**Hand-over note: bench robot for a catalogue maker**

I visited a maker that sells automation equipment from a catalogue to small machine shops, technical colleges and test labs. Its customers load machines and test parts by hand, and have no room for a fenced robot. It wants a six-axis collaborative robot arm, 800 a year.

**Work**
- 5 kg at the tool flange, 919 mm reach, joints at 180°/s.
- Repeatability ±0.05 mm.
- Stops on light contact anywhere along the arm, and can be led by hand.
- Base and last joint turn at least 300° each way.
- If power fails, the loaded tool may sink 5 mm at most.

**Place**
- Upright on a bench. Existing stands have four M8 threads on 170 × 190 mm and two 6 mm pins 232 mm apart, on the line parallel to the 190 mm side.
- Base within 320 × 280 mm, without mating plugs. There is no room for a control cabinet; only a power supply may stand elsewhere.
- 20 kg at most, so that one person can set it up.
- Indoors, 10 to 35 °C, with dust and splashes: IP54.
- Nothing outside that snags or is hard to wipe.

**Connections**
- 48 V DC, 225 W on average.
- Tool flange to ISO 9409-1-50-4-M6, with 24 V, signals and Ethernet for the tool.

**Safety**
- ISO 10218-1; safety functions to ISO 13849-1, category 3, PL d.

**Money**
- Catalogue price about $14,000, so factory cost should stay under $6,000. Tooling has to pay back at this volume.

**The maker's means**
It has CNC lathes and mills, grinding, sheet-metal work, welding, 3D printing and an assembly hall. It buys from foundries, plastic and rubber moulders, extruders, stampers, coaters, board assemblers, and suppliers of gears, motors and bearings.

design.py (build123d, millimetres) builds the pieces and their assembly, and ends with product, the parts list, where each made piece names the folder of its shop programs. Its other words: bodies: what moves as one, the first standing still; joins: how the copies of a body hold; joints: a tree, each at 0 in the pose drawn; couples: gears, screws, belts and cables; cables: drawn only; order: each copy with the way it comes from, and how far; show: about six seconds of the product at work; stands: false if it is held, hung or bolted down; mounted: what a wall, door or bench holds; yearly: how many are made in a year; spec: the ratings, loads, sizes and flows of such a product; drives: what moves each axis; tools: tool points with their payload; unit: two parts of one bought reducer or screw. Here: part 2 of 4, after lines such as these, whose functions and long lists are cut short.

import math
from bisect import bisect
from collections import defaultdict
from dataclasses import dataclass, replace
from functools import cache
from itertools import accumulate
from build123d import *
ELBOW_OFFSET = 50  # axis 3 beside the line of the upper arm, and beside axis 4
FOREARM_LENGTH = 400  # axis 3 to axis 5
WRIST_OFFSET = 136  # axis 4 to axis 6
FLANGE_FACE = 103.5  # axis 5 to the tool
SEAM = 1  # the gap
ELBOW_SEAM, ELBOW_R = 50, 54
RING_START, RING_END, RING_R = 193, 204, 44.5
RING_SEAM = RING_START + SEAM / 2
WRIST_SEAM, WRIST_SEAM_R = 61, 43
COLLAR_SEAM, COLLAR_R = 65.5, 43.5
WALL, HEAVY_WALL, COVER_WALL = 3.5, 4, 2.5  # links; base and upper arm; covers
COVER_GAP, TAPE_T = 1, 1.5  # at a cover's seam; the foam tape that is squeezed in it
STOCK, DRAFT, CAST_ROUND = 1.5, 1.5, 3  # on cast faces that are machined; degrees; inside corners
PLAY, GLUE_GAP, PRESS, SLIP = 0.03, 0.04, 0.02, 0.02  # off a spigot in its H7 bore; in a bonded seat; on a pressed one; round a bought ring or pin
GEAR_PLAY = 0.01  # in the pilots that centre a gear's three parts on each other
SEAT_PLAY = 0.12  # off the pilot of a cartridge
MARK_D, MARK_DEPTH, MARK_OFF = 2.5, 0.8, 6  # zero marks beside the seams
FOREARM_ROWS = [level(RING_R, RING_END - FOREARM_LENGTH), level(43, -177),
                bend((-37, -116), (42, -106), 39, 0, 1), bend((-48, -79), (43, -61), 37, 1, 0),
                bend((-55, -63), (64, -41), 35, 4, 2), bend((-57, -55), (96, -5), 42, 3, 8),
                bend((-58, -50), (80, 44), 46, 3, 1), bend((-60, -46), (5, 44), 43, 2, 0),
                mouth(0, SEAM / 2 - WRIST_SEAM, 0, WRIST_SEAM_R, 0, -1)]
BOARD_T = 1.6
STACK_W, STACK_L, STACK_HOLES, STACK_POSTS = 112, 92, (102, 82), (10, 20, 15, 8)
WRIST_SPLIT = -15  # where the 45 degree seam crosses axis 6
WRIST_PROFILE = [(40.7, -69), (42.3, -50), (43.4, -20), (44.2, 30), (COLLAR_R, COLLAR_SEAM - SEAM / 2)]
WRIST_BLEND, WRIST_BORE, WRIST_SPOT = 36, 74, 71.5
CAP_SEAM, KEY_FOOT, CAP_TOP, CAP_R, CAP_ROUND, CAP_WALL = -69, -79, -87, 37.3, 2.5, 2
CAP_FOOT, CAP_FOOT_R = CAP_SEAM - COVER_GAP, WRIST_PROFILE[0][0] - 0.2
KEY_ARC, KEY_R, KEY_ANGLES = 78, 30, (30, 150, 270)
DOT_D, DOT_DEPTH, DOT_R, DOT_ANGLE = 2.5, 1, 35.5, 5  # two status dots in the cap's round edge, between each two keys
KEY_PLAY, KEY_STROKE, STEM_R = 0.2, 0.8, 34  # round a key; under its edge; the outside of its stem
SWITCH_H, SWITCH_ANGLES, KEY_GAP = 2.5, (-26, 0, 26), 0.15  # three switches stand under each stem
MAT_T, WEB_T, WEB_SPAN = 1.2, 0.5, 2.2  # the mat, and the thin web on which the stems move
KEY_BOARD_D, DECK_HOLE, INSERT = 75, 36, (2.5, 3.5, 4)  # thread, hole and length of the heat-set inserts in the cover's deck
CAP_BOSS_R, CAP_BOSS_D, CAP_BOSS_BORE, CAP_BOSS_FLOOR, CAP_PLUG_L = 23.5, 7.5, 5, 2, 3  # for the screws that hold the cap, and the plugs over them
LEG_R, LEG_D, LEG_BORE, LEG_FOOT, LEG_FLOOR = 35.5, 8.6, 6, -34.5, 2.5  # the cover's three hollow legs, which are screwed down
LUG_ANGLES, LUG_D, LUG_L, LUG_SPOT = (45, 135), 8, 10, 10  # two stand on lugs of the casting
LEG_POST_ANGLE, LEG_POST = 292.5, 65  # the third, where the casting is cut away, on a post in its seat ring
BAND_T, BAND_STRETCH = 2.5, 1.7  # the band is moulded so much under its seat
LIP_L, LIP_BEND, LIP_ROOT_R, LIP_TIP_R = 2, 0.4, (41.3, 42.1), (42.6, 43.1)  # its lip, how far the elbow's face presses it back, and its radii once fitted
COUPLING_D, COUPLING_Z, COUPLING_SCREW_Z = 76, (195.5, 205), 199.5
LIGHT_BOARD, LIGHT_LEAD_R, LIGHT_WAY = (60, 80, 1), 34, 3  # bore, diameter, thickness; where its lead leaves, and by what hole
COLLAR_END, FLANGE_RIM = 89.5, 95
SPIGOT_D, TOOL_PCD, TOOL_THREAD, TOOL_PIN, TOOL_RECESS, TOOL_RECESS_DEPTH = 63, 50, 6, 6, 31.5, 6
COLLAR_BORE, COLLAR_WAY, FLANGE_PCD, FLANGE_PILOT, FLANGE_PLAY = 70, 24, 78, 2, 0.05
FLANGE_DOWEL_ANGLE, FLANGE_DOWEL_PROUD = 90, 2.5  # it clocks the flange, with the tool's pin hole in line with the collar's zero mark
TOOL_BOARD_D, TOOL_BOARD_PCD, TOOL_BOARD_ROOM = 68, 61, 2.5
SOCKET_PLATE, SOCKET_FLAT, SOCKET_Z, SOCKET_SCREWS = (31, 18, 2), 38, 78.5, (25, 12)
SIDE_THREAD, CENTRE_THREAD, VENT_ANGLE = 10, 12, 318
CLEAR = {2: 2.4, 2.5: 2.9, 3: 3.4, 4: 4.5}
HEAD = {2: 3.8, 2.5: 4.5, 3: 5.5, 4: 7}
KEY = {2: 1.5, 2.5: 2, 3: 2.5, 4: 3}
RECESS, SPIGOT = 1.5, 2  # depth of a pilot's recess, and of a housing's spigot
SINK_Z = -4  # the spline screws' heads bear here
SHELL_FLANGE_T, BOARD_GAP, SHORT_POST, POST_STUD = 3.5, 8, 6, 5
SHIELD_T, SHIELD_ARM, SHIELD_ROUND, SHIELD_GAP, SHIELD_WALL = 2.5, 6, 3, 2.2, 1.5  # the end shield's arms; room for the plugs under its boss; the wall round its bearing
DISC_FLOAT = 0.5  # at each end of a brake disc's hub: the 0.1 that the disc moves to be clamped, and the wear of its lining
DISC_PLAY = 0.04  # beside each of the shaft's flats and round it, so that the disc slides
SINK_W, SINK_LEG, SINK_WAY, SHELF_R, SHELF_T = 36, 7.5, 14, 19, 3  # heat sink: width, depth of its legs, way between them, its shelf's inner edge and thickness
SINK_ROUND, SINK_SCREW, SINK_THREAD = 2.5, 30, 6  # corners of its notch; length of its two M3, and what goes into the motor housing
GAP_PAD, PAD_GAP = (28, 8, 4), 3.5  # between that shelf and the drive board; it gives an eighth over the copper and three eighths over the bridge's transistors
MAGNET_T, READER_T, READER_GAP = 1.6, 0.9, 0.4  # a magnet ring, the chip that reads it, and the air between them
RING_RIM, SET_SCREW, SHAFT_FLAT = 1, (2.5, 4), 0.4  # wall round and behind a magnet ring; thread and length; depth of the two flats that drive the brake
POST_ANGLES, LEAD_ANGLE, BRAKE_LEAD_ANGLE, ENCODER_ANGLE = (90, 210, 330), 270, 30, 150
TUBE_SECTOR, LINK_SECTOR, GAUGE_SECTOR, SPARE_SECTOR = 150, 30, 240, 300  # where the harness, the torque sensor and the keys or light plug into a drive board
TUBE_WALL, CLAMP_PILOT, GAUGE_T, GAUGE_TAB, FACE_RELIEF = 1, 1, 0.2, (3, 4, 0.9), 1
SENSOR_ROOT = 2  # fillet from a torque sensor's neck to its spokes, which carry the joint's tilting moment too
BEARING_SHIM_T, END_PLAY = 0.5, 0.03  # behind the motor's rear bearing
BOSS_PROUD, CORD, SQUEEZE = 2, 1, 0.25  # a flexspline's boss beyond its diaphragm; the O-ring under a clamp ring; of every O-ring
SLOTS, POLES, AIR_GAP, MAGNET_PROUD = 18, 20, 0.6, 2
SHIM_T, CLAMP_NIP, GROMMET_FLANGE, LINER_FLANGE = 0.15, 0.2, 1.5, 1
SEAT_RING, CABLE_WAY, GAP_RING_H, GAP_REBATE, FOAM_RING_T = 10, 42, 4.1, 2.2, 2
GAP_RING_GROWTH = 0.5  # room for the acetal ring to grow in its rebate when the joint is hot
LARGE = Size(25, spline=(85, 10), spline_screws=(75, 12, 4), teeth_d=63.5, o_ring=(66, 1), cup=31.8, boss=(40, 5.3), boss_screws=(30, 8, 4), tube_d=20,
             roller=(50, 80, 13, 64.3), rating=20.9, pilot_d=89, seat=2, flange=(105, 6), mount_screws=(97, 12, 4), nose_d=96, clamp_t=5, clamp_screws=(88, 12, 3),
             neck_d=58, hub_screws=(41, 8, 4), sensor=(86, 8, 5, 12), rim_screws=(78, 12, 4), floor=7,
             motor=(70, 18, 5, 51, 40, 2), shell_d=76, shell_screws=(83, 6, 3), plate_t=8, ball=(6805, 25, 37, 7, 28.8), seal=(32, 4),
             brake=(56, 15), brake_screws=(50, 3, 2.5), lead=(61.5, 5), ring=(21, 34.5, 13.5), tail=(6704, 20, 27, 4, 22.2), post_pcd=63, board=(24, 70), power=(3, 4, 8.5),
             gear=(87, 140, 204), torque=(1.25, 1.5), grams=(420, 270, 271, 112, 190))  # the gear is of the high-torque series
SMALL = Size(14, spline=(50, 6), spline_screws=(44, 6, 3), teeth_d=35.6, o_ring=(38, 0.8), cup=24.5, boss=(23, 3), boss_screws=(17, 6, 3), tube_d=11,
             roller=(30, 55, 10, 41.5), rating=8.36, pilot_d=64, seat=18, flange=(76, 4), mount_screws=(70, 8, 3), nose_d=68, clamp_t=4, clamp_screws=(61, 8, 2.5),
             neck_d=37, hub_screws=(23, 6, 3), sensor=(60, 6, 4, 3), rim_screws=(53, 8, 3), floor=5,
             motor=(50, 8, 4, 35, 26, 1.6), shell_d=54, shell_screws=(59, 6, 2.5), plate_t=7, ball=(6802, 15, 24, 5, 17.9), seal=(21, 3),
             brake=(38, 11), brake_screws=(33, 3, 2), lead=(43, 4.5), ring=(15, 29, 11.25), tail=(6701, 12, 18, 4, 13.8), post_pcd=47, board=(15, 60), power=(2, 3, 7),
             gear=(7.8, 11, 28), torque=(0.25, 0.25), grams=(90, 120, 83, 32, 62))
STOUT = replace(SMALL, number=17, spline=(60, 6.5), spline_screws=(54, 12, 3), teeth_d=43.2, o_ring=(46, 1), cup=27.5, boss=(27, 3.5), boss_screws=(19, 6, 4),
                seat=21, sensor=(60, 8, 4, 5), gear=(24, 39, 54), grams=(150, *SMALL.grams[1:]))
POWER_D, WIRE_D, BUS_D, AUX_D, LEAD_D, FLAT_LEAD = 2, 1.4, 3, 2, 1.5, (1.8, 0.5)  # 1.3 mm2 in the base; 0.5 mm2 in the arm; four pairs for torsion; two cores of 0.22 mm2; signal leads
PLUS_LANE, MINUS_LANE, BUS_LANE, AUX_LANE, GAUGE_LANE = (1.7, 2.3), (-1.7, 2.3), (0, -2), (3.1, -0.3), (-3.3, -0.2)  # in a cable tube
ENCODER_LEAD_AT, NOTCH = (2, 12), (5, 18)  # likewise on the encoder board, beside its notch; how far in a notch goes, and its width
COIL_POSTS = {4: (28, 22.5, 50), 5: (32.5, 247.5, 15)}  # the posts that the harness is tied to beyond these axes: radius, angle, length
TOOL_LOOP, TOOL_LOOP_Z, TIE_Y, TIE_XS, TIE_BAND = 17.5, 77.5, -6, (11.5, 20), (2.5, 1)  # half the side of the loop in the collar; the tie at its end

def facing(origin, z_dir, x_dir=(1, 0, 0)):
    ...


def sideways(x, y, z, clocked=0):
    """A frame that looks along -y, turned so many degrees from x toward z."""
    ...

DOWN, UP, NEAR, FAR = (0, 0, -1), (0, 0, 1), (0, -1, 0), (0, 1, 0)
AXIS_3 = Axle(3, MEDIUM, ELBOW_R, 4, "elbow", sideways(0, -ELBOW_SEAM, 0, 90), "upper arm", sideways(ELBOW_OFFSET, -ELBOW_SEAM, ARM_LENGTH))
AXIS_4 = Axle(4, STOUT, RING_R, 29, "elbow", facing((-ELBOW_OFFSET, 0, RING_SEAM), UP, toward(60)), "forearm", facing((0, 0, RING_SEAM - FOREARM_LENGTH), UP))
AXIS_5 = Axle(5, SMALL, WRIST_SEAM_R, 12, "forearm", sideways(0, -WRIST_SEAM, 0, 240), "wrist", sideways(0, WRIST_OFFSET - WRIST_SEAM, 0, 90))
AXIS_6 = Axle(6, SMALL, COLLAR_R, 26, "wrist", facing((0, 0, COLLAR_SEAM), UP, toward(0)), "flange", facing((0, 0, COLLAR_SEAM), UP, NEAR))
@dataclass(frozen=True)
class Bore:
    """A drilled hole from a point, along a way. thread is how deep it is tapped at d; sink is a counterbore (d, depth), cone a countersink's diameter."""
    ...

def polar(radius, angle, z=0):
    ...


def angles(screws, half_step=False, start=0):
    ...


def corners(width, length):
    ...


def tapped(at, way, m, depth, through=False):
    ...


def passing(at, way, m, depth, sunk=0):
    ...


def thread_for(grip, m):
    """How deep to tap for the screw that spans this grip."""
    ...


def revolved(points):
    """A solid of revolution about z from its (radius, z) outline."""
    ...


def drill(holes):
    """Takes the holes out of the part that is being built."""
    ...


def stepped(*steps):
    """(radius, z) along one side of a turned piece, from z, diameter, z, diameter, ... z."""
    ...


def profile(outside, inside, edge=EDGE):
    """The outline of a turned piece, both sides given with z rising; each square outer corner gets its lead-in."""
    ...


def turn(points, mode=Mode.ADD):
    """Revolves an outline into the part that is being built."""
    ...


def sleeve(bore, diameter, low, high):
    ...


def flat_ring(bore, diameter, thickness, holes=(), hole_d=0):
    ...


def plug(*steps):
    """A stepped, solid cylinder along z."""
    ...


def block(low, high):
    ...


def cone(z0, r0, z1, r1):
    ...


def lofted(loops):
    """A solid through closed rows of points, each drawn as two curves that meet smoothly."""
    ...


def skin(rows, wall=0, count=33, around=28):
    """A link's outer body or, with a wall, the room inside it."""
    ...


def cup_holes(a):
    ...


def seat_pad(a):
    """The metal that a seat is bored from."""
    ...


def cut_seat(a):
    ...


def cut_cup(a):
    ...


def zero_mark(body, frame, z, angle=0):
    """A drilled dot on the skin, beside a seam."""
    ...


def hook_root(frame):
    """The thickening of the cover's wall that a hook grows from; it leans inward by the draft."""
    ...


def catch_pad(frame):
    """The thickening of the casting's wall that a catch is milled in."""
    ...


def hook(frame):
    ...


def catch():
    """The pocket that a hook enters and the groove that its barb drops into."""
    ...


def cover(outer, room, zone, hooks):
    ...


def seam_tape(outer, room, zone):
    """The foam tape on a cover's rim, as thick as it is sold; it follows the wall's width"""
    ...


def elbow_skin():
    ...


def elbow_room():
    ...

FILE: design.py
def elbow_marks():
    return [zero_mark(elbow_skin(), sideways(0, -ELBOW_SEAM, 0), -MARK_OFF), zero_mark(elbow_skin(), Pos(-ELBOW_OFFSET, 0, RING_SEAM), -MARK_OFF, 270)]


def make_elbow():
    with BuildPart() as elbow:
        add(elbow_skin())
        add(elbow_room(), mode=Mode.SUBTRACT)
        cut_seat(AXIS_3)
        cut_seat(AXIS_4)
        drill(elbow_marks())
    return elbow.part


# ======================================================================== Forearm, its coupling and the light ring
AT_RING = Pos(0, 0, -FOREARM_LENGTH)  # the elbow's heights, in the forearm
BAND_BORE = 2 * (RING_R - BAND_T)
COUPLING_ANGLES = angles(STOUT.rim_screws, True)
SLEEVE_STEPS = (COUPLING_Z[0] - 1, COUPLING_D, COUPLING_Z[1], COUPLING_D - 5, COUPLING_Z[1] + 5)


@cache
def forearm_skin():
    return skin(FOREARM_ROWS, count=41)


@cache
def forearm_room():
    return skin(FOREARM_ROWS, WALL, count=41) - seat_pad(AXIS_5) - AT_RING * plug(RING_START, 110, COUPLING_Z[1] + 4)


def forearm_holes():
    radial = [Bore(polar(BAND_BORE / 2, angle, COUPLING_SCREW_Z), polar(-1, angle), CLEAR[3], 4.5, cone=7.1).moved(AT_RING) for angle in COUPLING_ANGLES]
    return radial + [zero_mark(forearm_skin(), sideways(0, -WRIST_SEAM, 0), -MARK_OFF), zero_mark(forearm_skin(), AT_RING, RING_END + MARK_OFF, 270)]


def make_forearm():
    with BuildPart() as forearm:
        add(forearm_skin())
        add(forearm_room(), mode=Mode.SUBTRACT)
        add(AT_RING * plug(COUPLING_Z[0], BAND_BORE, RING_END))
        add(AT_RING * plug(*SLEEVE_STEPS), mode=Mode.SUBTRACT)
        cut_seat(AXIS_5)
        drill(forearm_holes())
    return forearm.part


COUPLING_FACE = RING_SEAM + AXIS_4.reach


def coupling_profile():
    low, high = COUPLING_Z
    return profile(stepped(low, COUPLING_D - PLAY, high), stepped(low, STOUT.sensor[0], COUPLING_FACE, CABLE_WAY, high))


def coupling_holes():
    pcd, _, m = STOUT.rim_screws
    first, *others = [polar(pcd / 2, angle, COUPLING_Z[1]) for angle in angles(STOUT.rim_screws)]
    deep = COUPLING_Z[1] - COUPLING_FACE
    holes = [Bore(first, DOWN, m + SLIP, deep, reamed=True), *(passing(p, DOWN, m, deep, deep - STOUT.floor) for p in others)]
    holes += [Bore(polar(LIGHT_LEAD_R, 0, COUPLING_Z[1]), DOWN, LIGHT_WAY, COUPLING_Z[1] - COUPLING_Z[0]), tapped(polar(*COIL_POSTS[4][:2], COUPLING_Z[1]), DOWN, 3, deep, True)]
    return holes + [tapped(polar(COUPLING_D / 2, angle, COUPLING_SCREW_Z), polar(-1, angle), 3, 7) for angle in COUPLING_ANGLES]


def make_coupling():
    with BuildPart() as coupling:
        turn(coupling_profile())
        drill(coupling_holes())
    return coupling.part


def make_light_lead_sleeve():
    return flat_ring(LIGHT_WAY - 1, LIGHT_WAY - GLUE_GAP, COUPLING_Z[1] - COUPLING_Z[0])


LIP_TIP = RING_START - LIP_BEND
LIP_ROOT = LIP_TIP + LIP_L


def unstretched(r):
    """The radius as moulded of what lies at r on the seat: rubber keeps its volume."""
    return round(math.sqrt(r ** 2 - (BAND_BORE ** 2 - (BAND_BORE - BAND_STRETCH) ** 2) / 4), 2)


def make_light_ring():
    """Drawn as moulded. On its seat it is flush with both links, and its lip, which seals axis 4, runs on the elbow's face 1.4 inside the rim."""
    outside = [(LIP_TIP_R[1], LIP_TIP), (LIP_ROOT_R[1], LIP_ROOT), (RING_R - 1, LIP_ROOT), (RING_R, RING_START + SEAM), (RING_R, RING_END)]
    inside = [(LIP_TIP_R[0], LIP_TIP), *stepped(LIP_ROOT, 2 * LIP_ROOT_R[0], COUPLING_Z[0], BAND_BORE, RING_END)]
    with BuildPart() as band:
        turn(profile(*([(unstretched(r), z) for r, z in side] for side in (outside, inside)), 0.2))
    return band.part


# ======================================================================== Wrist
def wrist_radius(z):
    """The barrel's radius: the one curve through the points of WRIST_PROFILE."""
    return sum(r * math.prod((z - w) / (at - w) for _, w in WRIST_PROFILE if w != at) for r, at in WRIST_PROFILE)


def wrist_reach(origin, way):
    """Where a line from axis 6 leaves the barrel and its branch, which meet in a blend that fades toward the far side."""
    near, far, face = 20, 130, WRIST_OFFSET - WRIST_SEAM + 3
    for _ in range(22):
        x, y, z = (o + w * (near + far) / 2 for o, w in zip(origin, way))
        barrel = math.hypot(x, y) - wrist_radius(min(max(z, CAP_SEAM), COLLAR_SEAM))
        branch = math.hypot(x, z, max(y - face, 0), min(y, 0)) - WRIST_SEAM_R
        grown = min(max((y + 4) / 40, 0.001), 1)
        blend = WRIST_BLEND * grown * (2 - grown) * min(grown * 4, 1) * (0.3 + 0.7 * z * z / (x * x + z * z + 1))
        inside = min(barrel, branch) < max(blend - abs(barrel - branch), 0) ** 3 / (6 * blend ** 2)
        near, far = ((near + far) / 2, far) if inside else (near, (near + far) / 2)
    return Vector(origin) + Vector(way) * near


@cache
def wrist_skin():
    top, foot, loops = CAP_SEAM, WRIST_PROFILE[-1][1], []
    for k in range(41):
        u = k / 20 - 1
        z = (top + foot) / 2 + (foot - top) / 2 * (0.8 * u + 0.2 * u ** 3)
        origin = (0, 0, z * u ** 6)
        turns = [math.tau * i / 56 + 0.45 * math.sin(math.tau * i / 56) for i in range(56)]
        loops.append([wrist_reach(origin, tuple(Vector(COLLAR_R * math.sin(t), -COLLAR_R * math.cos(t), z - origin[2]).normalized())) for t in turns])
    return lofted(loops) - block((-60, WRIST_OFFSET - WRIST_SEAM - SEAM / 2, -60), (60, WRIST_OFFSET, 60))


def wrist_zone(gap):
    return facing((0, 0, WRIST_SPLIT), (0, -1, -1)) * block((-100, -150, gap), (100, 150, 150))


def barrel(inset, top):
    """The room inside the barrel's wall."""
    return revolved([(0, top), *((wrist_radius(z) - inset, z) for z in (top, -50, -20, 40)), (0, 40)])


def into_wall(angle, low, high, d_low, d_high):
    """A boss on the circle of the cover's legs, which runs straight out into the barrel's wall."""
    with BuildPart() as boss:
        with BuildSketch(Plane.XY.offset(low)):
            with Locations(Rot(0, 0, angle) * Pos(LEG_R + 6, 0)):
                SlotCenterToCenter(12, d_low)
        extrude(amount=high - low, taper=math.degrees(math.atan2(d_low - d_high, 2 * (high - low))))
    return boss.part


@cache
def wrist_room():
    a, seat = AXIS_5, COLLAR_SEAM - AXIS_6.sunk - SEAT_RING
    lugs = [into_wall(angle, LEG_FOOT - STOCK, LEG_FOOT + LUG_L, LUG_D, LUG_D + 0.4) for angle in LUG_ANGLES]
    with BuildPart() as room:
        add(barrel(WALL, CAP_SEAM - 5))
        add(a.in_driven * plug(a.reach + a.size.floor + STOCK, WRIST_BORE, WRIST_OFFSET - WRIST_SEAM - 5))
        add([plug(seat, 120, 80), *lugs, *map(catch_pad, wrist_hooks())], mode=Mode.SUBTRACT)
    return room.part


@cache
def wrist_hooks():
    return [facing((side * wrist_radius(WRIST_SPLIT), 0, WRIST_SPLIT), UP, (side, 0, 0)) for side in (1, -1)]


def wrist_marks():
    return [zero_mark(wrist_skin(), AXIS_5.in_driven, MARK_OFF, 270), zero_mark(wrist_skin(), Location(), COLLAR_SEAM - MARK_OFF, 90)]


def wrist_holes():
    """Faced and tapped seats of the cover's legs and of the post under one, and the thread of the harness's post."""
    seats = [(polar(LEG_R, angle, LEG_FOOT), LUG_SPOT, 16) for angle in LUG_ANGLES] + [(polar(LEG_R, LEG_POST_ANGLE, LEG_FOOT + LEG_POST), LUG_D, 3)]
    holes = [hole for (x, y, z), spot_d, over in seats for hole in (Bore((x, y, z - over), UP, spot_d, over, flat=True), tapped((x, y, z), UP, 3, thread_for(LEG_FLOOR, 3)))]
    return holes + [tapped(polar(*COIL_POSTS[5][:2], AXIS_5.reach - RECESS), UP, 3, RECESS + SMALL.floor, True).moved(AXIS_5.in_driven)]


def make_wrist():
    with BuildPart() as wrist:
        add(wrist_skin())
        add(wrist_zone(0), mode=Mode.SUBTRACT)
        add(wrist_room(), mode=Mode.SUBTRACT)
        add(AXIS_5.in_driven * plug(AXIS_5.reach + SMALL.floor, WRIST_SPOT, AXIS_5.reach + SMALL.floor + 4), mode=Mode.SUBTRACT)  # seat of the screw heads
        cut_cup(AXIS_5)
        cut_seat(AXIS_6)
        add([frame * catch() for frame in wrist_hooks()], mode=Mode.SUBTRACT)
        drill(wrist_holes() + wrist_marks())
    return wrist.part


CAP_BOSSES = [polar(CAP_BOSS_R, angle + 60)[:2] for angle in KEY_ANGLES]
LEG_ANGLES = (*LUG_ANGLES, LEG_POST_ANGLE)
KEY_BOARD_Z = CAP_SEAM - BOARD_T
CAP_SCREW_Z = KEY_BOARD_Z - CAP_BOSS_FLOOR
LEG_DRAFT = 0.7  # on the diameter, from a leg's foot to the deck
DECK_ROUND = 1.2  # inside, where the deck meets the wall


@cache
def wrist_cover_room():
    """With the deck's cable way, the bosses of its inserts, and the webs between wall and legs."""
    deep = CAP_SEAM + INSERT[2] + 1.5
    webs = [into_wall(angle, CAP_SEAM, LEG_FOOT, LEG_D + LEG_DRAFT, LEG_D) for angle in LEG_ANGLES]
    with BuildPart() as room:
        add(barrel(COVER_WALL, CAP_SEAM + COVER_WALL))
        fillet(room.faces().sort_by(Axis.Z)[0].edges(), DECK_ROUND)
        add([*map(hook_root, wrist_hooks()), *webs], mode=Mode.SUBTRACT)
        add([Pos(*p) * cone(CAP_SEAM, CAP_BOSS_D / 2 + 0.2, deep, CAP_BOSS_D / 2) for p in CAP_BOSSES], mode=Mode.SUBTRACT)
        add(cone(CAP_SEAM, DECK_HOLE / 2, CAP_SEAM + 4, DECK_HOLE / 2 + 0.1))
        add([Pos(*p) * plug(CAP_SEAM, INSERT[1] - PRESS, deep + 1) for p in CAP_BOSSES])
    return room.part


def legs():
    """What stands out of the cover's rim."""
    return [Pos(polar(LEG_R, angle)) * cone(CAP_SEAM + 1, (LEG_D + LEG_DRAFT) / 2 - 0.1, LEG_FOOT, LEG_D / 2 - 0.1) for angle in LUG_ANGLES]


def leg_bores():
    seat = LEG_FOOT - LEG_FLOOR
    outline = [(0, CAP_SEAM), ((LEG_BORE + LEG_DRAFT) / 2, CAP_SEAM), (LEG_BORE / 2, seat), *stepped(seat, CLEAR[3], LEG_FOOT), (0, LEG_FOOT)]
    return [Pos(polar(LEG_R, angle)) * revolved(outline) for angle in LEG_ANGLES]


def make_wrist_cover():
    """Its legs set the squeeze of the tape, and take a hand's push or a knock into the casting."""
    with BuildPart() as shell:
        add(cover(wrist_skin(), wrist_cover_room(), wrist_zone(COVER_GAP), [*map(hook, wrist_hooks()), *legs()]))
        add(leg_bores(), mode=Mode.SUBTRACT)
    return shell.part


def make_wrist_cover_tape():
    return seam_tape(barrel(0, CAP_SEAM), barrel(COVER_WALL, CAP_SEAM - 1), wrist_zone)


def cap_body(inset, top):
    """The cap's outside, or the room in it: a cone up to the keys, and a round edge."""
    with BuildPart() as body:
        r = CAP_R - inset
        turn([(0, CAP_FOOT), (CAP_FOOT_R - inset, CAP_FOOT), (r, KEY_FOOT), (r - 0.3, top), (0, top)])
        fillet(body.faces().sort_by(Axis.Z)[0].edges(), max(CAP_ROUND - inset, 0.6))
    return body.part


def key_sectors(outline, arc):
    sector = Solid.revolve(Face(Wire.make_polygon([(r, 0, z) for r, z in outline])), arc, Axis.Z)
    return [Rot(0, 0, angle - arc / 2) * sector for angle in KEY_ANGLES]


def cap_room():
    with BuildPart() as room:
        add(cap_body(CAP_WALL, CAP_TOP + CAP_WALL))
        add([Pos(*p) * cone(CAP_TOP, CAP_BOSS_D / 2 + 0.3, KEY_BOARD_Z, CAP_BOSS_D / 2) for p in CAP_BOSSES], mode=Mode.SUBTRACT)
    return room.part


def cap_outside():
    with BuildPart() as body:
        add(cap_body(0, CAP_TOP))
        add(key_sectors([(KEY_R, KEY_FOOT), (50, KEY_FOOT), (50, CAP_TOP - 1), (KEY_R - 0.2, CAP_TOP - 1)], KEY_ARC), mode=Mode.SUBTRACT)
        with Locations(*[polar(DOT_R, angle + 60 + side * DOT_ANGLE, CAP_TOP) for angle in KEY_ANGLES for side in (1, -1)]):
            Cylinder(DOT_D / 2, 2 * DOT_DEPTH, mode=Mode.SUBTRACT)
        for p in CAP_BOSSES:
            add(Pos(*p) * cone(CAP_TOP, CAP_BOSS_BORE / 2 + 0.2, CAP_SCREW_Z, CAP_BOSS_BORE / 2), mode=Mode.SUBTRACT)
            add(Pos(*p) * plug(CAP_SCREW_Z, CLEAR[2.5], KEY_BOARD_Z), mode=Mode.SUBTRACT)
    return body.part


def make_wrist_cap():
    with BuildPart() as cap:
        add(cap_outside())
        add(cap_room(), mode=Mode.SUBTRACT)
    return cap.part


def make_cap_plug():
    """It closes a screw's hole flush, and is squeezed by the taper."""
    return turned([(0, 0), (CAP_BOSS_BORE / 2 + 0.3, 0), (CAP_BOSS_BORE / 2 + 0.25, CAP_PLUG_L - 0.4), (CAP_BOSS_BORE / 2 - 0.1, CAP_PLUG_L), (0, CAP_PLUG_L)])


def make_wrist_cap_tape():
    return flat_ring(2 * (CAP_FOOT_R - CAP_WALL), 2 * CAP_FOOT_R, TAPE_T)


MAT_FACE = KEY_BOARD_Z - SWITCH_H - KEY_GAP
SWITCH_R = (KEY_R + KEY_PLAY + STEM_R) / 2


def mat_rim_room():
    """Inside the mat's rim, which the key board wedges into the cap's cone."""
    return cone(MAT_FACE, STEM_R + WEB_SPAN, KEY_BOARD_Z, STEM_R + WEB_SPAN + 0.1)


def make_key_mat():
    """Each key stands on a stem straight over its switches, and is clear of the cap by more than their stroke. The sheet under the keys
    shuts the cap: its rim presses on the cap's wall, and its collars grip the bosses."""
    inner, edge, web = KEY_R + KEY_PLAY, KEY_FOOT - KEY_STROKE, MAT_FACE - WEB_T
    key = [(inner, MAT_FACE), (STEM_R, MAT_FACE), (STEM_R, edge), (50, edge), (50, CAP_TOP - 1), (inner, CAP_TOP - 1)]
    with BuildPart() as mat:
        add(cap_body(0.05, CAP_TOP + 0.3) & Compound(key_sectors(key, KEY_ARC - 4 * KEY_PLAY)))
        add(plug(MAT_FACE - MAT_T, 2 * (inner - WEB_SPAN), web, KEY_BOARD_D - 0.2, KEY_BOARD_Z))
        add([Pos(*p) * plug(web - 2, CAP_BOSS_D + 2 * MAT_T, MAT_FACE) for p in CAP_BOSSES])
        add([mat_rim_room(), *(Pos(*p) * plug(web - 3, CAP_BOSS_D - 0.2, KEY_BOARD_Z) for p in CAP_BOSSES)], mode=Mode.SUBTRACT)
    return mat.part


# ======================================================================== Collar and tool flange
COLLAR_FACE = COLLAR_SEAM + AXIS_6.reach
COLLAR_WEB = COLLAR_FACE + SMALL.floor
SOCKET = facing((0, -SOCKET_FLAT, SOCKET_Z), NEAR)
VENT = facing(polar(COLLAR_R - 1, VENT_ANGLE, SOCKET_Z), polar(1, VENT_ANGLE), UP)
FLANGE_SCREWS = (FLANGE_PCD, 6, 3)
FLANGE_BACK = COLLAR_END - FLANGE_PILOT
FLANGE_DOWEL = polar(FLANGE_PCD / 2, FLANGE_DOWEL_ANGLE, COLLAR_END)
TOOL_BOARD_ANGLES = (60, 150, 240, 340)  # uneven, so that the board clocks the flange socket one way only


def collar_profile():
    face = COLLAR_SEAM + SEAM / 2
    inside = stepped(face, SMALL.mouth_d + 4.6, face + GAP_REBATE, SMALL.sensor[0], COLLAR_FACE, COLLAR_WAY, COLLAR_WEB, COLLAR_BORE, COLLAR_END)
    return profile(stepped(face, 2 * COLLAR_R, COLLAR_END), inside)

def collar_holes():
    holes = cup_holes(AXIS_6) + [tapped(polar(FLANGE_PCD / 2, angle, COLLAR_END), DOWN, 3, 7) for angle in angles(FLANGE_SCREWS)]
    holes += [Bore(FLANGE_DOWEL, DOWN, SMALL.dowel[0] - PRESS, SMALL.dowel[1] - FLANGE_DOWEL_PROUD + 1, reamed=True, blind=True)]
    holes += [Bore((0, 0, 0), DOWN, 16, 7, flat=True).moved(SOCKET), *(tapped((x, y, 0), DOWN, 2, 3.2).moved(SOCKET) for x, y in corners(*SOCKET_SCREWS))]
    return holes + [Bore((0, 0, 1), DOWN, 5, 9.5, thread=9.5, sink=(9, 1)).moved(VENT)]


def collar_marks():
    return [Bore(polar(COLLAR_R + 0.5, 90, COLLAR_SEAM + MARK_OFF), NEAR, MARK_D, 0.5 + MARK_DEPTH / 2, blind=True)]


def make_collar():
    with BuildPart() as collar:
        turn(collar_profile())
        with BuildSketch(SOCKET):
            RectangleRounded(SOCKET_PLATE[0] + 0.6, SOCKET_PLATE[1] + 0.6, 2.3)
        extrude(amount=8, mode=Mode.SUBTRACT)
        drill(collar_holes() + collar_marks())
    return collar.part


def make_socket_plate():
    with BuildPart() as plate:
        with BuildSketch():
            RectangleRounded(*SOCKET_PLATE[:2], 2)
            Circle(SIDE_THREAD / 2 + 0.1, mode=Mode.SUBTRACT)  # M8 panel socket
            with Locations(*corners(*SOCKET_SCREWS)):
                Circle(CLEAR[2] / 2, mode=Mode.SUBTRACT)
        extrude(amount=SOCKET_PLATE[2])
    return plate.part


def tool_flange_profile():
    outside = stepped(FLANGE_BACK, COLLAR_BORE - FLANGE_PLAY, COLLAR_END) + [(COLLAR_R, COLLAR_END), (COLLAR_R, FLANGE_RIM - 1), (COLLAR_R - 1, FLANGE_RIM)]
    outside += [(SPIGOT_D / 2 + 0.8, FLANGE_RIM), ((SPIGOT_D - 0.02) / 2, FLANGE_RIM + 0.8), ((SPIGOT_D - 0.02) / 2, FLANGE_FACE)]
    return profile(outside, stepped(FLANGE_BACK, TOOL_BOARD_PCD - 6, FLANGE_BACK + TOOL_BOARD_ROOM, CENTRE_THREAD + 0.2, FLANGE_FACE - TOOL_RECESS_DEPTH, TOOL_RECESS, FLANGE_FACE))


def tool_flange_holes():
    holes = [tapped(polar(TOOL_PCD / 2, angle, FLANGE_FACE), DOWN, TOOL_THREAD, 9) for angle in (45, 135, 225, 315)]
    holes += [Bore(polar(TOOL_PCD / 2, 90, FLANGE_FACE), DOWN, TOOL_PIN, 8, reamed=True, blind=True)]
    holes += [passing(polar(FLANGE_PCD / 2, angle, FLANGE_RIM), DOWN, 3, FLANGE_RIM - COLLAR_END, 3.2) for angle in angles(FLANGE_SCREWS)]
    holes += [Bore(FLANGE_DOWEL, UP, SMALL.dowel[0] + SLIP, FLANGE_DOWEL_PROUD + 1, reamed=True, blind=True)]
    return holes + [tapped(polar(TOOL_BOARD_PCD / 2, angle, FLANGE_BACK), UP, 2.5, 4.5) for angle in TOOL_BOARD_ANGLES]


def make_tool_flange():
    with BuildPart() as flange:
        turn(tool_flange_profile())
        drill(tool_flange_holes())
    return flange.part


# ======================================================================== Joint cartridge: the pieces that are made
def turned(outline, holes=()):
    with BuildPart() as piece:
        turn(outline)
        if holes:
            drill(holes)
    return piece.part


def circle_of(screws, z, half_step=False, start=0):
    return [polar(screws[0] / 2, angle, z) for angle in angles(screws, half_step, start)]


def clamp_grip(s):
    return s.clamp_t + CLAMP_PILOT - s.clamp_screws[2]


def scallops(s, top, depth):
    """Flutes in the nose, through which the mounting screws and their key pass."""
    m = s.mount_screws[2]
    return [Bore(p, DOWN, 2 * m, depth, flat=True) for p in circle_of(s.mount_screws, top)] if s.nose_d > s.pilot_d else []


def o_ring_rebate(s):
    """Diameter and depth of the rebates in which the O-rings lie against the circular spline."""
    bore, cord = s.o_ring
    return bore + 2 * cord + 0.1, (1 - SQUEEZE) * cord


def clamp_o_ring(s):
    """Bore of the O-ring between housing and clamp ring, and z of its rebate's floor."""
    return s.roller[1] + CORD / 2, s.roller_top - CLAMP_PILOT + CLAMP_NIP - (1 - SQUEEZE) * CORD


def gear_housing_profile(s):
    top, waist_top = s.roller_top - CLAMP_PILOT, s.roller_z - 2
    nose = (s.pilot_d, waist_top, s.nose_d, top) if s.nose_d > s.pilot_d else (s.nose_d, top)
    outside = stepped(-SPIGOT, s.pilot_d - SEAT_PLAY, s.seat, s.flange[0], s.flange_top, *nose)
    ledge = s.spline[1] + 2.5 * s.spline_screws[2] + 1
    (rebate_d, rebate), (bore, floor) = o_ring_rebate(s), clamp_o_ring(s)
    return profile(outside, stepped(-SPIGOT, s.spline[0] + GEAR_PLAY, s.spline[1], rebate_d, s.spline[1] + rebate, s.teeth_d + 2.5, ledge,
                                    s.roller[1] - 6, s.roller_z, s.roller[1] + GEAR_PLAY, floor, bore + 2 * CORD + 0.1, top))


def gear_housing_holes(s):
    m, top = s.mount_screws[2], s.roller_top - CLAMP_PILOT
    first, *others = circle_of(s.mount_screws, s.seat)
    holes = [Bore(first, UP, m + SLIP, s.flange[1], reamed=True), *(passing(p, UP, m, s.flange[1]) for p in others)]
    holes += [tapped(p, UP, s.spline_screws[2], thread_for(s.spline[1] - SINK_Z, s.spline_screws[2])) for p in circle_of(s.spline_screws, s.spline[1], True)]
    holes += [tapped(p, DOWN, s.clamp_screws[2], thread_for(clamp_grip(s), s.clamp_screws[2])) for p in circle_of(s.clamp_screws, top, True)]
    return holes + scallops(s, top, top - s.roller_z + 2.5)


@cache
def make_gear_housing(s):
    return turned(gear_housing_profile(s), gear_housing_holes(s))


def seal_z(s):
    return s.roller_top + 0.8


def clamp_ring_profile(s):
    """Its skirt stays clear of the housing, so that the screws bear on the bearing's outer ring."""
    low, high, seal_d = s.roller_top - CLAMP_PILOT + CLAMP_NIP, s.roller_top + s.clamp_t, s.neck_d + 2 * s.lip
    return profile(stepped(low, s.nose_d, high), stepped(low, s.roller[1] + 2 * SLIP, s.roller_top, seal_d - 1.4, seal_z(s), seal_d, high), 0.3)


def clamp_ring_holes(s):
    m, high, thick = s.clamp_screws[2], s.roller_top + s.clamp_t, s.clamp_t + CLAMP_PILOT
    return [passing(p, DOWN, m, thick, m) for p in circle_of(s.clamp_screws, high, True)] + scallops(s, high, thick)


@cache
def make_clamp_ring(s):
    return turned(clamp_ring_profile(s), clamp_ring_holes(s))


def hub_faces(s):
    """A friction shim lies on each."""
    return s.cup + SHIM_T, s.hub_top - SHIM_T


def output_hub_profile(s):
    """Its recess centres the flexspline by the boss."""
    low, high = hub_faces(s)
    return profile(stepped(low - RECESS, s.neck_d, s.roller_z, s.roller[0] + PRESS / 2, high), stepped(low - RECESS, s.boss[0] + GEAR_PLAY, low, s.tube_d, high))


def output_hub_holes(s):
    low, high = hub_faces(s)
    return [tapped(p, DOWN, screws[2], high - low + rim, True) for screws, half, rim in ((s.boss_screws, False, 0), (s.hub_screws, True, RECESS)) for p in circle_of(screws, high, half)]


@cache
def make_output_hub(s):
    return turned(output_hub_profile(s), output_hub_holes(s))


def window_radii(s):
    return s.sensor[0] / 2 - s.rim_screws[2] - 4 - s.sensor[2], s.sensor[0] / 2 - s.rim_screws[2] - 4


def hub_head_z(s):
    return s.output - FACE_RELIEF - s.hub_screws[2] - 0.5


def sensor_profile(s):
    outside = stepped(s.hub_top, s.roller[0] - PLAY, s.roller_top, s.neck_d, s.sensor_z, s.sensor[0] - PLAY, s.output)
    return profile(outside, stepped(s.hub_top, s.tube_d + 2.2, s.hub_top + LINER_FLANGE + 0.1, s.tube_d, s.output - FACE_RELIEF, 2 * window_radii(s)[1], s.output))


def sensor_holes(s):
    m, face = s.rim_screws[2], s.output - FACE_RELIEF
    first, *others = circle_of(s.rim_screws, s.output)
    holes = [Bore(first, DOWN, m - PRESS, s.sensor[1], reamed=True), *(tapped(p, DOWN, m, s.sensor[1], True) for p in others)]
    return holes + [passing(p, DOWN, s.hub_screws[2], face - s.hub_top, face - hub_head_z(s)) for p in circle_of(s.hub_screws, face, True)]


def window_arc(s):
    """Middle radius and half angle of the path of each window between two spokes."""
    r = sum(window_radii(s)) / 2
    return r, 45 - math.degrees(math.asin((s.sensor[2] + s.sensor[3]) / 2 / r))


@cache
def make_torque_sensor(s):
    r, half = window_arc(s)
    with BuildPart() as sensor:
        turn(sensor_profile(s))
        underside = sensor.edges().filter_by(GeomType.CIRCLE).filter_by_position(Axis.Z, s.sensor_z - 0.1, s.sensor_z + 0.1)
        fillet(underside.sort_by(SortBy.RADIUS)[0], SENSOR_ROOT)
        with BuildSketch(Plane.XY.offset(s.output)):
            for middle in (45, 135, 225, 315):
                with BuildLine(mode=Mode.PRIVATE) as path:
                    CenterArc((0, 0), r, middle - half, 2 * half)
                SlotArc(path.edge(), s.sensor[2] - 0.2)
        extrude(amount=-s.sensor[1] - SENSOR_ROOT, mode=Mode.SUBTRACT)
        drill(sensor_holes(s))
    return sensor.part


def bore_liner_profile(s):
    """It keeps the harness off the sensor's edge; its flange is shut in against the cable tube."""
    top = s.output - FACE_RELIEF
    return profile(stepped(s.hub_top, s.tube_d + 2, s.hub_top + LINER_FLANGE, s.tube_d - 0.1, top), stepped(s.hub_top, s.tube_d - 2 * TUBE_WALL, top), 0.3)


@cache
def make_bore_liner(s):
    return turned(bore_liner_profile(s))


def washer_z(s):
    return s.cup - s.boss[1] - s.washer_t


@cache
def make_flexspline_washer(s):
    return flat_ring(s.tube_d + 0.4, s.boss[0], s.washer_t, circle_of(s.boss_screws, 0), s.boss_screws[2] + 0.2)


def cable_tube_profile(s):
    """It is bonded in the output hub in a jig that holds its tail true within 0.03."""
    return profile(stepped(s.tube_z, s.tube_d - GLUE_GAP, s.hub_top), stepped(s.tube_z, s.tube_d - 2 * TUBE_WALL, s.hub_top), 0.3)


@cache
def make_cable_tube(s):
    return turned(cable_tube_profile(s))


def bearing_plate_profile(s):
    outside = stepped(s.front_ball, s.ball[2] + 5, -s.plate_t - SPIGOT, s.motor[0] + 2 - PLAY, -s.plate_t, s.pilot_d - 0.5, -SPIGOT - 0.2, s.spline[0] - SLIP, 0)
    seal_floor, (rebate_d, rebate) = -RECESS - s.seal[1], o_ring_rebate(s)
    return profile(outside, stepped(s.front_ball, s.ball[2] + GEAR_PLAY, seal_floor - 1, s.seal[0] - 1.4, seal_floor, s.seal[0], -RECESS, s.teeth_d + 2.5, -rebate, rebate_d, 0))


def bearing_plate_holes(s):
    rear = -s.plate_t - SPIGOT
    holes = [passing(p, UP, s.spline_screws[2], -rear, SINK_Z - rear) for p in circle_of(s.spline_screws, rear, True)]
    pcd, _, m = s.shell_screws
    beside = pcd - m > s.spline[0]  # through the rim, beside the spigot, or blind under it
    return holes + [tapped(p, UP, m, s.plate_t - SPIGOT - 0.2 * beside, beside) for p in circle_of(s.shell_screws, -s.plate_t)]


@cache
def make_bearing_plate(s):
    return turned(bearing_plate_profile(s), bearing_plate_holes(s))


def shaft_end(s):
    return s.motor_ring_z + MAGNET_T + RING_RIM


def across_flats(s):
    return s.seat_d - 2 * SHAFT_FLAT


def motor_shaft_profile(s, stock=0):
    """With stock, as it is turned before its seats are ground."""
    low, high, collar_d = s.stack_z - MAGNET_PROUD, s.stack_top + MAGNET_PROUD, s.ball[4] - 0.8
    journal, seat = s.ball[1] + PRESS / 2 + stock, s.seat_d + 2 * PRESS + stock
    outside = stepped(shaft_end(s), s.seat_d - SLIP + stock, s.rear, journal, s.wall_z, collar_d, low - 1.5, s.motor[4] + 3, low,
                      s.motor[4] - GLUE_GAP, high, collar_d, s.front_ball, journal, 1, seat, s.spline[1])
    return profile(outside, stepped(shaft_end(s), s.tube_d + 1, s.spline[1]), 0.4 if stock else 0.3)


@cache
def make_motor_shaft(s):
    """The brake disc and the hub of the magnet ring slide onto its two flats."""
    with BuildPart() as shaft:
        turn(motor_shaft_profile(s))
        with BuildSketch(Plane.XY.offset(shaft_end(s))):
            with PolarLocations(across_flats(s) / 2 + 1, 2):
                Rectangle(2, s.seat_d)
        extrude(amount=s.rear - shaft_end(s), mode=Mode.SUBTRACT)
    return shaft.part


def shim_seat(s):
    return s.rear_ball - END_PLAY - BEARING_SHIM_T


def motor_housing_profile(s):
    """Its shoulder takes the wave generator's thrust one way through the rear bearing; the plate's takes it the other way."""
    front = -s.plate_t
    outside = stepped(s.rear, s.shell_d, front - SHELL_FLANGE_T, s.pilot_d - 0.5, front)
    return profile(outside, stepped(s.rear, s.ball[2] - 5, shim_seat(s), s.ball[2] + SLIP, s.wall_z, s.winding_d + 1, s.stack_z,
                                    s.motor[0] + GLUE_GAP, front - SPIGOT - 0.5, s.motor[0] + 2, front))


def post_points(s, z=0):
    return [polar(s.post_pcd / 2, angle, z) for angle in POST_ANGLES]


def brake_points(s, z):
    return circle_of(s.brake_screws, z, start=BRAKE_LEAD_ANGLE)


def motor_housing_holes(s):
    m = s.brake_screws[2]
    holes = [passing(p, DOWN, s.shell_screws[2], SHELL_FLANGE_T) for p in circle_of(s.shell_screws, -s.plate_t)]
    holes += [tapped(p, UP, m, thread_for(s.brake[1], m)) for p in brake_points(s, s.rear)]
    holes += [tapped(p, UP, 2.5, POST_STUD + 1) for p in post_points(s, s.rear)]
    holes += [tapped(p, UP, 3, SINK_THREAD + 1) for p in sink_points(s, s.rear) if s is not SMALL]
    return holes + [Bore(polar(s.lead[0] / 2, LEAD_ANGLE, s.rear), UP, s.lead[1], s.wall_z - s.rear)]


@cache
def make_motor_housing(s):
    return turned(motor_housing_profile(s), motor_housing_holes(s))


def leg_r(s):
    """The heat sink's legs stand just outside the brake."""
    return s.brake[0] / 2 + 0.5


def sink_points(s, z):
    return [(side * (SINK_W + SINK_WAY) / 4, -leg_r(s) - SINK_LEG / 2, z) for side in (1, -1)]


def heat_sink_holes(s):
    high = s.rear - s.shelf_z
    return [passing(p, UP, 3, high, high + SINK_THREAD - SINK_SCREW) for p in sink_points(s, s.shelf_z)]


def plug_notch(s):
    """y of the notch in the heat sink's shelf that the motor's plug stands in."""
    return 3.5 - s.plug_r


@cache
def make_heat_sink(s):
    """It leads the heat of a large drive board's bridge to the motor housing: 1.2 K/W through its legs and 2.4 through the pad, so 16 K at rated torque.
    The small boards lose under 1 W there, and have none."""
    front, back, top = -leg_r(s), -leg_r(s) - SINK_LEG, s.shelf_z + SHELF_T
    with BuildPart() as sink:
        with BuildSketch(Plane.YZ):
            Polygon((back, s.shelf_z), (-SHELF_R, s.shelf_z), (-SHELF_R, top), (front, top), (front, s.rear), (back, s.rear), align=None)
        extrude(amount=SINK_W / 2, both=True)
        with BuildSketch(Plane.XY.offset(top)):
            Rectangle(SINK_WAY, -3 * back)
        extrude(amount=s.rear - top, mode=Mode.SUBTRACT)
        with BuildSketch(Plane.XY.offset(s.shelf_z)):
            with Locations((0, plug_notch(s))):
                RectangleRounded(SINK_WAY, SINK_WAY, SINK_ROUND, align=(Align.CENTER, Align.MAX))
        extrude(amount=SHELF_T, mode=Mode.SUBTRACT)
        drill(heat_sink_holes(s))
    return sink.part


def motor_ring_hub_profile(s):
    """Its lip seats on the shaft's end, so that it stands clear of the brake disc."""
    back, neck_d = s.motor_ring_z + MAGNET_T, s.seat_d + 2 * SET_SCREW[1]
    outside = stepped(back - RING_RIM, s.ring[1] + 2 * RING_RIM, back + RING_RIM, neck_d, s.brake_z - 0.5, s.seat_d + 4, s.brake_z)
    return profile(outside, stepped(back - RING_RIM, s.ring[1] + GLUE_GAP, back, s.tube_d + 1, shaft_end(s), s.seat_d, s.brake_z), 0.3)


def motor_ring_hub_holes(s):
    return [tapped((s.seat_d / 2 + SET_SCREW[1], 0, s.brake_z - 2.3), (-1, 0, 0), SET_SCREW[0], SET_SCREW[1] + 1.2, True)]


@cache
def make_motor_ring_hub(s):
    return turned(motor_ring_hub_profile(s), motor_ring_hub_holes(s))


def output_ring_hub_profile(s):
    """It is set on the cable tube with a feeler between its ring and the readers. Its journal, behind the drive board, runs in the end shield's bearing."""
    back, low = s.output_ring_z, s.drive_z + BOARD_T + 0.5
    outside = stepped(s.tail_z, s.tail[1] - GEAR_PLAY, s.tail_z + s.tail[3] + 0.5, s.board[0] - 1.5, low, s.tube_d + 2 * SET_SCREW[1], back - RING_RIM, s.ring[1] + 2 * RING_RIM, back + RING_RIM)
    return profile(outside, stepped(s.tail_z, s.tube_d - 2 * TUBE_WALL, s.tube_z - 0.8, s.tube_d, back, s.ring[1] + GLUE_GAP, back + RING_RIM), 0.3)


def output_ring_hub_holes(s):
    return [tapped((s.tube_d / 2 + SET_SCREW[1], 0, s.output_ring_z - 2.8), (-1, 0, 0), SET_SCREW[0], SET_SCREW[1] + 1.2, True)]


@cache
def make_output_ring_hub(s):
    return turned(output_ring_hub_profile(s), output_ring_hub_holes(s))


def end_shield_profile(s):
    """It centres itself on the journal of the output's ring before its screws are tightened."""
    front = s.tail_z + s.tail[3]
    outside = stepped(s.shield_z, s.post_pcd + SHIELD_ARM, s.shield_z + SHIELD_T, s.tail[2] + 2 * SHIELD_WALL, front)
    return profile(outside, stepped(s.shield_z, s.tail[2] - 2, s.tail_z, s.tail[2] - PRESS / 2, front), 0.3)


def end_shield_holes(s):
    return [passing(p, UP, 2.5, SHIELD_T) for p in post_points(s, s.shield_z)]


def shield_hub_r(s):
    return s.tail[2] / 2 + SHIELD_WALL + 0.2


@cache
def make_end_shield(s):
    with BuildPart() as shield:
        turn(end_shield_profile(s))
        with BuildSketch(Plane.XY.offset(s.shield_z)) as between_arms:
            add(annulus(2 * shield_hub_r(s), 2 * s.post_pcd))
            with PolarLocations(s.post_pcd, 3, POST_ANGLES[0]):
                Rectangle(2 * s.post_pcd, SHIELD_ARM, mode=Mode.SUBTRACT)
            fillet([v for edge in between_arms.edges().filter_by(GeomType.LINE) for v in edge.vertices() if math.hypot(v.X, v.Y) < s.post_pcd / 2], SHIELD_ROUND)
        extrude(amount=SHIELD_T, mode=Mode.SUBTRACT)
        drill(end_shield_holes(s))
    return shield.part


@cache
def make_harness_grommet(s):
    """Squeezed by the end shield, it grips the harness and keeps twist and pull from the drive board's plugs; the sensor's lead slides in it. The slits that let the cables in are left out"""
    wires = round(WIRE_D * math.sqrt(s.power[0]), 1)  # those of one pole share a hole
    with BuildPart() as grommet:
        add(plug(s.grommet_z, s.tail[2] + 1, s.shield_z, s.tail[2] - 1.7, s.tail_z - 0.6))
        with BuildSketch(Plane.XY.offset(s.grommet_z)):
            for lane, d in ((PLUS_LANE, wires), (MINUS_LANE, wires), (BUS_LANE, BUS_D), (AUX_LANE, AUX_D), (GAUGE_LANE, FLAT_LEAD[0] + 0.4)):
                with Locations(Rot(0, 0, TUBE_SECTOR) * Pos(lane)):
                    Circle(d / 2)
        extrude(amount=s.tail_z - s.grommet_z, mode=Mode.SUBTRACT)
    return grommet.part


def foam_ring_diameters(s):
    return s.mouth_d + 0.4, s.mouth_d + 3.9


def gap_ring_profile(s):
    bore, outside = foam_ring_diameters(s)
    return sleeve(bore, outside - GAP_RING_GROWTH, 0, GAP_RING_H)


@cache
def make_gap_ring(s):
    return turned(gap_ring_profile(s))


@cache
def make_foam_ring(s):
    """It presses the gap ring on the next link, and is squeezed by a third."""
    return flat_ring(*foam_ring_diameters(s), FOAM_RING_T)


# ======================================================================== Circuit boards, bare
def board_plate(outline, holes, hole_d, thickness=BOARD_T):
    with BuildPart() as board:
        with BuildSketch():
            add(outline)
            if holes:
                with Locations(*holes):
                    Circle(hole_d / 2, mode=Mode.SUBTRACT)
        extrude(amount=thickness)
    return board.part


def annulus(bore, diameter):
    with BuildSketch(mode=Mode.PRIVATE) as ring:
        Circle(diameter / 2)
        if bore:
            Circle(bore / 2, mode=Mode.SUBTRACT)
    return ring.sketch


@cache
def make_drive_board(s):
    return board_plate(annulus(*s.board), post_points(s), 2.7)


@cache
def make_encoder_board(s):
    with BuildSketch() as outline:
        add(annulus(s.ring[0], s.board[1]))
        for angle in (LEAD_ANGLE, BRAKE_LEAD_ANGLE, ENCODER_ANGLE):  # over the drive board's sockets, and for the heat sink's legs
            with Locations(Rot(0, 0, angle) * Pos(s.socket_r - NOTCH[0], 0)):
                RectangleRounded(20, s.board[1] if angle == LEAD_ANGLE and s is not SMALL else NOTCH[1], 3, align=(Align.MIN, Align.CENTER), mode=Mode.SUBTRACT)
    return board_plate(outline.sketch, post_points(s), 2.7)


def stack_board():
    with BuildSketch() as outline:
        RectangleRounded(STACK_W, STACK_L, 4)
    return board_plate(outline.sketch, corners(*STACK_HOLES), 3.2)


def make_power_board():
    return stack_board()


def make_safety_board():
    return stack_board()


def make_task_board():
    return stack_board()


def make_tool_board():
    return board_plate(annulus(0, TOOL_BOARD_D), [*(polar(TOOL_BOARD_PCD / 2, -angle) for angle in TOOL_BOARD_ANGLES), *((x, -TIE_Y) for x in TIE_XS)], 2.7)


def make_key_board():
    return board_plate(annulus(0, KEY_BOARD_D), [(x, -y) for x, y in CAP_BOSSES], 2.7)


def make_light_board():
    return board_plate(annulus(*LIGHT_BOARD[:2]), [], 0, LIGHT_BOARD[2])


# ======================================================================== Bought: gears, bearings, motors, brakes, seals
@cache
def make_circular_spline(s):
    m = s.spline_screws[2]
    return turned(profile(stepped(0, s.spline[0], s.spline[1]), stepped(0, 1.002 * s.teeth_d, s.spline[1]), 0.3), [passing(p, UP, m, s.spline[1]) for p in circle_of(s.spline_screws, 0, True)])


@cache
def make_flexspline(s):
    """The teeth of both splines are left out"""
    r, wall, back, bore = 0.4965 * s.teeth_d, 0.012 * s.teeth_d, s.cup - BOSS_PROUD, s.tube_d / 2 + 0.2
    outline = [(r, 0.5), (r, back - 1), (r - 1, back), (s.boss[0] / 2, back), (s.boss[0] / 2, s.cup), (bore, s.cup), (bore, s.cup - s.boss[1]),
               (s.boss[0] / 2, s.cup - s.boss[1]), (s.boss[0] / 2, back - wall), (r - wall - 0.7, back - wall), (r - wall, back - wall - 0.7), (r - wall, 0.5)]
    return turned(outline, [passing(p, DOWN, s.boss_screws[2], s.boss[1]) for p in circle_of(s.boss_screws, s.cup)])


@cache
def make_wave_generator(s):
    w, cam_d = s.spline[1], 0.72 * s.teeth_d
    hub, rim = s.seat_d / 2 + 2, cam_d / 2
    return turned(profile(stepped(1, 0.95 * s.teeth_d, w), stepped(1, s.seat_d, w) + [(hub, w), (hub + 1, w / 2), (rim - 1, w / 2), (rim, w)], 0.3))


def raceway(r, width, rise):
    """The side of a bearing ring toward its mate; rollers and balls are drawn as a ridge"""
    return [(r, 0), (r, 0.25 * width), (r + rise * width, 0.5 * width), (r, 0.75 * width), (r, width)]


@cache
def make_output_bearing_outer(s):
    _, d, width, circle = s.roller
    return turned(profile(stepped(0, d, width), raceway(circle / 2 + 0.05, width, 0.25)))


@cache
def make_output_bearing_inner(s):
    bore, _, width, circle = s.roller
    return turned(profile(raceway(circle / 2 - 0.05, width, 0.25), stepped(0, bore, width)))


@cache
def make_ball_bearing_outer(ball):
    _, _, d, width, inner_d = ball
    return turned(profile(stepped(0, d, width), raceway(inner_d / 2 + 0.05, width, 0.12), 0.3))


@cache
def make_ball_bearing_inner(ball):
    _, bore, _, width, inner_d = ball
    return turned(profile(raceway(inner_d / 2, width, 0.12), stepped(0, bore, width), 0.3))


def make_gap_pad():
    with BuildPart() as pad:
        Box(*GAP_PAD, align=(Align.CENTER, Align.MAX, Align.MIN))
    return pad.part


@cache
def make_flexspline_shim(s):
    return flat_ring(s.tube_d + 0.4, s.boss[0] - 0.5, SHIM_T, circle_of(s.boss_screws, 0), CLEAR[s.boss_screws[2]])


@cache
def make_sensor_shim(s):
    """Its thickness is picked so that the sensor's neck also nips the bearing's inner ring."""
    return flat_ring(s.tube_d + 0.4, s.roller[0] - 0.5, SHIM_T, circle_of(s.hub_screws, 0, True), CLEAR[s.hub_screws[2]])


def lip_seal(shaft, bore, width):
    """The lip is drawn as it lies on its shaft"""
    r, outer = shaft / 2, bore / 2
    return turned([(outer, 0), (outer, width), (r + 0.8, width), (r, 0.45 * width), (r, 0.2 * width), (r + 1, 0), (r + 1.5, width - 1), (outer - 1, width - 1), (outer - 1, 0)])


@cache
def make_output_seal(s):
    return lip_seal(s.neck_d, s.neck_d + 2 * s.lip, s.lip)


@cache
def make_motor_seal(s):
    """Its open side faces the gear, so that grease and warm air press the lip on the shaft."""
    return lip_seal(s.ball[1], *s.seal).mirror(Plane.XY.offset(s.seal[1] / 2))


@cache
def make_tube_seal(s):
    """A V-ring, whose lip presses on the wave generator's hub and keeps the grease out of the motor shaft. Its bore is drawn 5 % under the tube; as sold it is 2 under"""
    r, high = s.tube_d / 2, 4 if s is LARGE else 3
    section = [(r + u * high, v * high) for u, v in ((0.1, 0.6), (0.8, -0.2), (0.95, -0.2), (0.4, 0.6), (0.7, 0.7), (0.7, 1.5))]
    return turned([(0.95 * r, 0.6 * high), *section, (0.95 * r, 1.5 * high)])


@cache
def make_lead_sleeve(s):
    return flat_ring(s.lead[1] - 1, s.lead[1] - GLUE_GAP, s.wall_z - s.rear + 1)


@cache
def make_bearing_shim(s):
    """Its thickness is picked for the motor shaft's end play."""
    return flat_ring(s.ball[2] - 4.6, s.ball[2] - 0.4, BEARING_SHIM_T)


@cache
def make_o_ring(bore, cord):
    with BuildPart() as ring:
        Torus((bore + cord) / 2, cord / 2)
    return ring.part


def slots(s, play):
    with BuildSketch(Plane.XY.offset(s.stack_z), mode=Mode.PRIVATE) as room:
        with PolarLocations((s.motor[3] + s.winding_d) / 4, SLOTS):
            Rectangle((s.winding_d - s.motor[3]) / 2 - 1.6 - play, s.motor[3] / 12 - play)
    return room.sketch


@cache
def make_stator_stack(s):
    with BuildPart() as stack:
        turn(sleeve(s.motor[3], s.motor[0], s.stack_z, s.stack_top))
        extrude(slots(s, 0), s.motor[1], mode=Mode.SUBTRACT)
    return stack.part


@cache
def make_stator_windings(s):
    with BuildPart() as windings:
        extrude(slots(s, 0.2), s.motor[1])
        for low in (s.stack_z - s.motor[2], s.stack_top):
            turn(profile(stepped(low, s.winding_d, low + s.motor[2]), stepped(low, s.motor[3] + 1, low + s.motor[2]), 0.3))
    return windings.part


@cache
def make_motor_rotor(s):
    r, low = s.motor[3] / 2 - AIR_GAP, s.stack_z - MAGNET_PROUD
    with BuildPart() as rotor:
        turn(sleeve(s.motor[4], 2 * r, low, s.stack_top + MAGNET_PROUD))
        with BuildSketch(Plane.XY.offset(low)):  # the gaps between the magnets
            with PolarLocations(r, POLES):
                Rectangle(3, 0.8)
        extrude(amount=s.motor[1] + 2 * MAGNET_PROUD, mode=Mode.SUBTRACT)
    return rotor.part


def disc_d(s):
    return s.brake_screws[0] - s.brake_screws[2] - 3


@cache
def make_brake(s):
    """Flange, armature plate and coil, as they are sold."""
    inside = stepped(s.brake_z, s.seat_d + 5, s.rear - 3.6, disc_d(s) + 1, s.rear - 1.4, s.seat_d + 5, s.rear)
    return turned(profile(stepped(s.brake_z, s.brake[0], s.rear), inside, 0.3), [passing(p, DOWN, s.brake_screws[2], s.brake[1]) for p in brake_points(s, s.rear)])


@cache
def make_brake_disc(s):
    """Its hub floats on the shaft's flats, clear of the shoulder and of the magnet ring's hub, so that the springs clamp both its faces."""
    low, high = s.brake_z + DISC_FLOAT, s.rear - DISC_FLOAT
    with BuildPart() as disc:
        turn(profile(stepped(low, s.seat_d + 4, s.rear - 3.5, disc_d(s), s.rear - 1.5, s.seat_d + 4, high), [(0, low), (0, high)], 0.3))
        with BuildSketch(Plane.XY.offset(s.brake_z)):
            Circle(s.seat_d / 2 + DISC_PLAY)
            Rectangle(across_flats(s) + 2 * DISC_PLAY, 2 * s.seat_d, mode=Mode.INTERSECT)
        extrude(amount=s.brake[1], mode=Mode.SUBTRACT)
    return disc.part


@cache
def make_magnet_ring(s):
    return turned(sleeve(*s.ring[:2], 0, MAGNET_T))


def gauge_tab_r(s):
    return window_radii(s)[0] - 1


@cache
def make_strain_gauges(s):
    """Shear gauges on each spoke, as two bridges on opposite pairs, on one carrier. The lead is potted in a tab that is bonded to the sensor's hub."""
    inner, outer = window_radii(s)
    with BuildPart() as bridge:
        with BuildSketch():
            add(annulus(2 * inner - 6, 2 * inner - 1))
            with PolarLocations((inner + outer) / 2 - 1, 4):
                Rectangle(outer - inner + 0.6, s.sensor[3] - 0.8)
        extrude(amount=GAUGE_T)
        with BuildSketch():
            with Locations((gauge_tab_r(s), 0)):
                Rectangle(*GAUGE_TAB[:2])
        extrude(amount=GAUGE_TAB[2])
    return bridge.part


# ======================================================================== Bought: fasteners
def with_socket(outline, key, top, depth):
    with BuildPart() as screw:
        turn(outline)
        with BuildSketch(Plane.XY.offset(top)):
            RegularPolygon(key / 2, 6, major_radius=False)
        extrude(amount=-depth, mode=Mode.SUBTRACT)
    return screw.part


def shank(m, length, top=0):
    return [(0, -length), (0.38 * m, -length), (m / 2, 0.12 * m - length), (m / 2, top)]


@cache
def make_cap_screw(m, length):
    r = HEAD[m] / 2
    return with_socket(shank(m, length) + [(r, 0), (r, 0.9 * m), (r - 0.1 * m, m), (0, m)], KEY[m], m, 0.55 * m)


@cache
def make_set_screw(m, length):
    return with_socket(shank(m, length) + [(0, 0)], 1.3, 0, 1.5)


@cache
def make_button_screw(length):
    return with_socket(shank(3, length) + [(2.85, 0), (2.85, 0.3), (2.2, 1.1), (1.3, 1.65), (0, 1.65)], 2, 1.65, 1)


@cache
def make_countersunk_screw(length):
    return with_socket(shank(3, length, -1.86) + [(3.36, 0), (0, 0)], 2, 0, 1.1)


@cache
def make_pan_screw(d, length, head, height):
    with BuildPart() as screw:
        turn(shank(d, length) + [(head / 2, 0), (head / 2, 0.5 * height), (0.3 * head, height), (0, height)])
        with BuildSketch(Plane.XY.offset(height)):
            Rectangle(head / 2, d / 4)
            Rectangle(d / 4, head / 2)
        extrude(amount=-0.6 * height, mode=Mode.SUBTRACT)
    return screw.part


def hexagon(flats, height, bore):
    with BuildPart() as prism:
        with BuildSketch():
            RegularPolygon(flats / 2, 6, major_radius=False)
            if bore:
                Circle(bore / 2, mode=Mode.SUBTRACT)
        extrude(amount=height)
    return prism.part
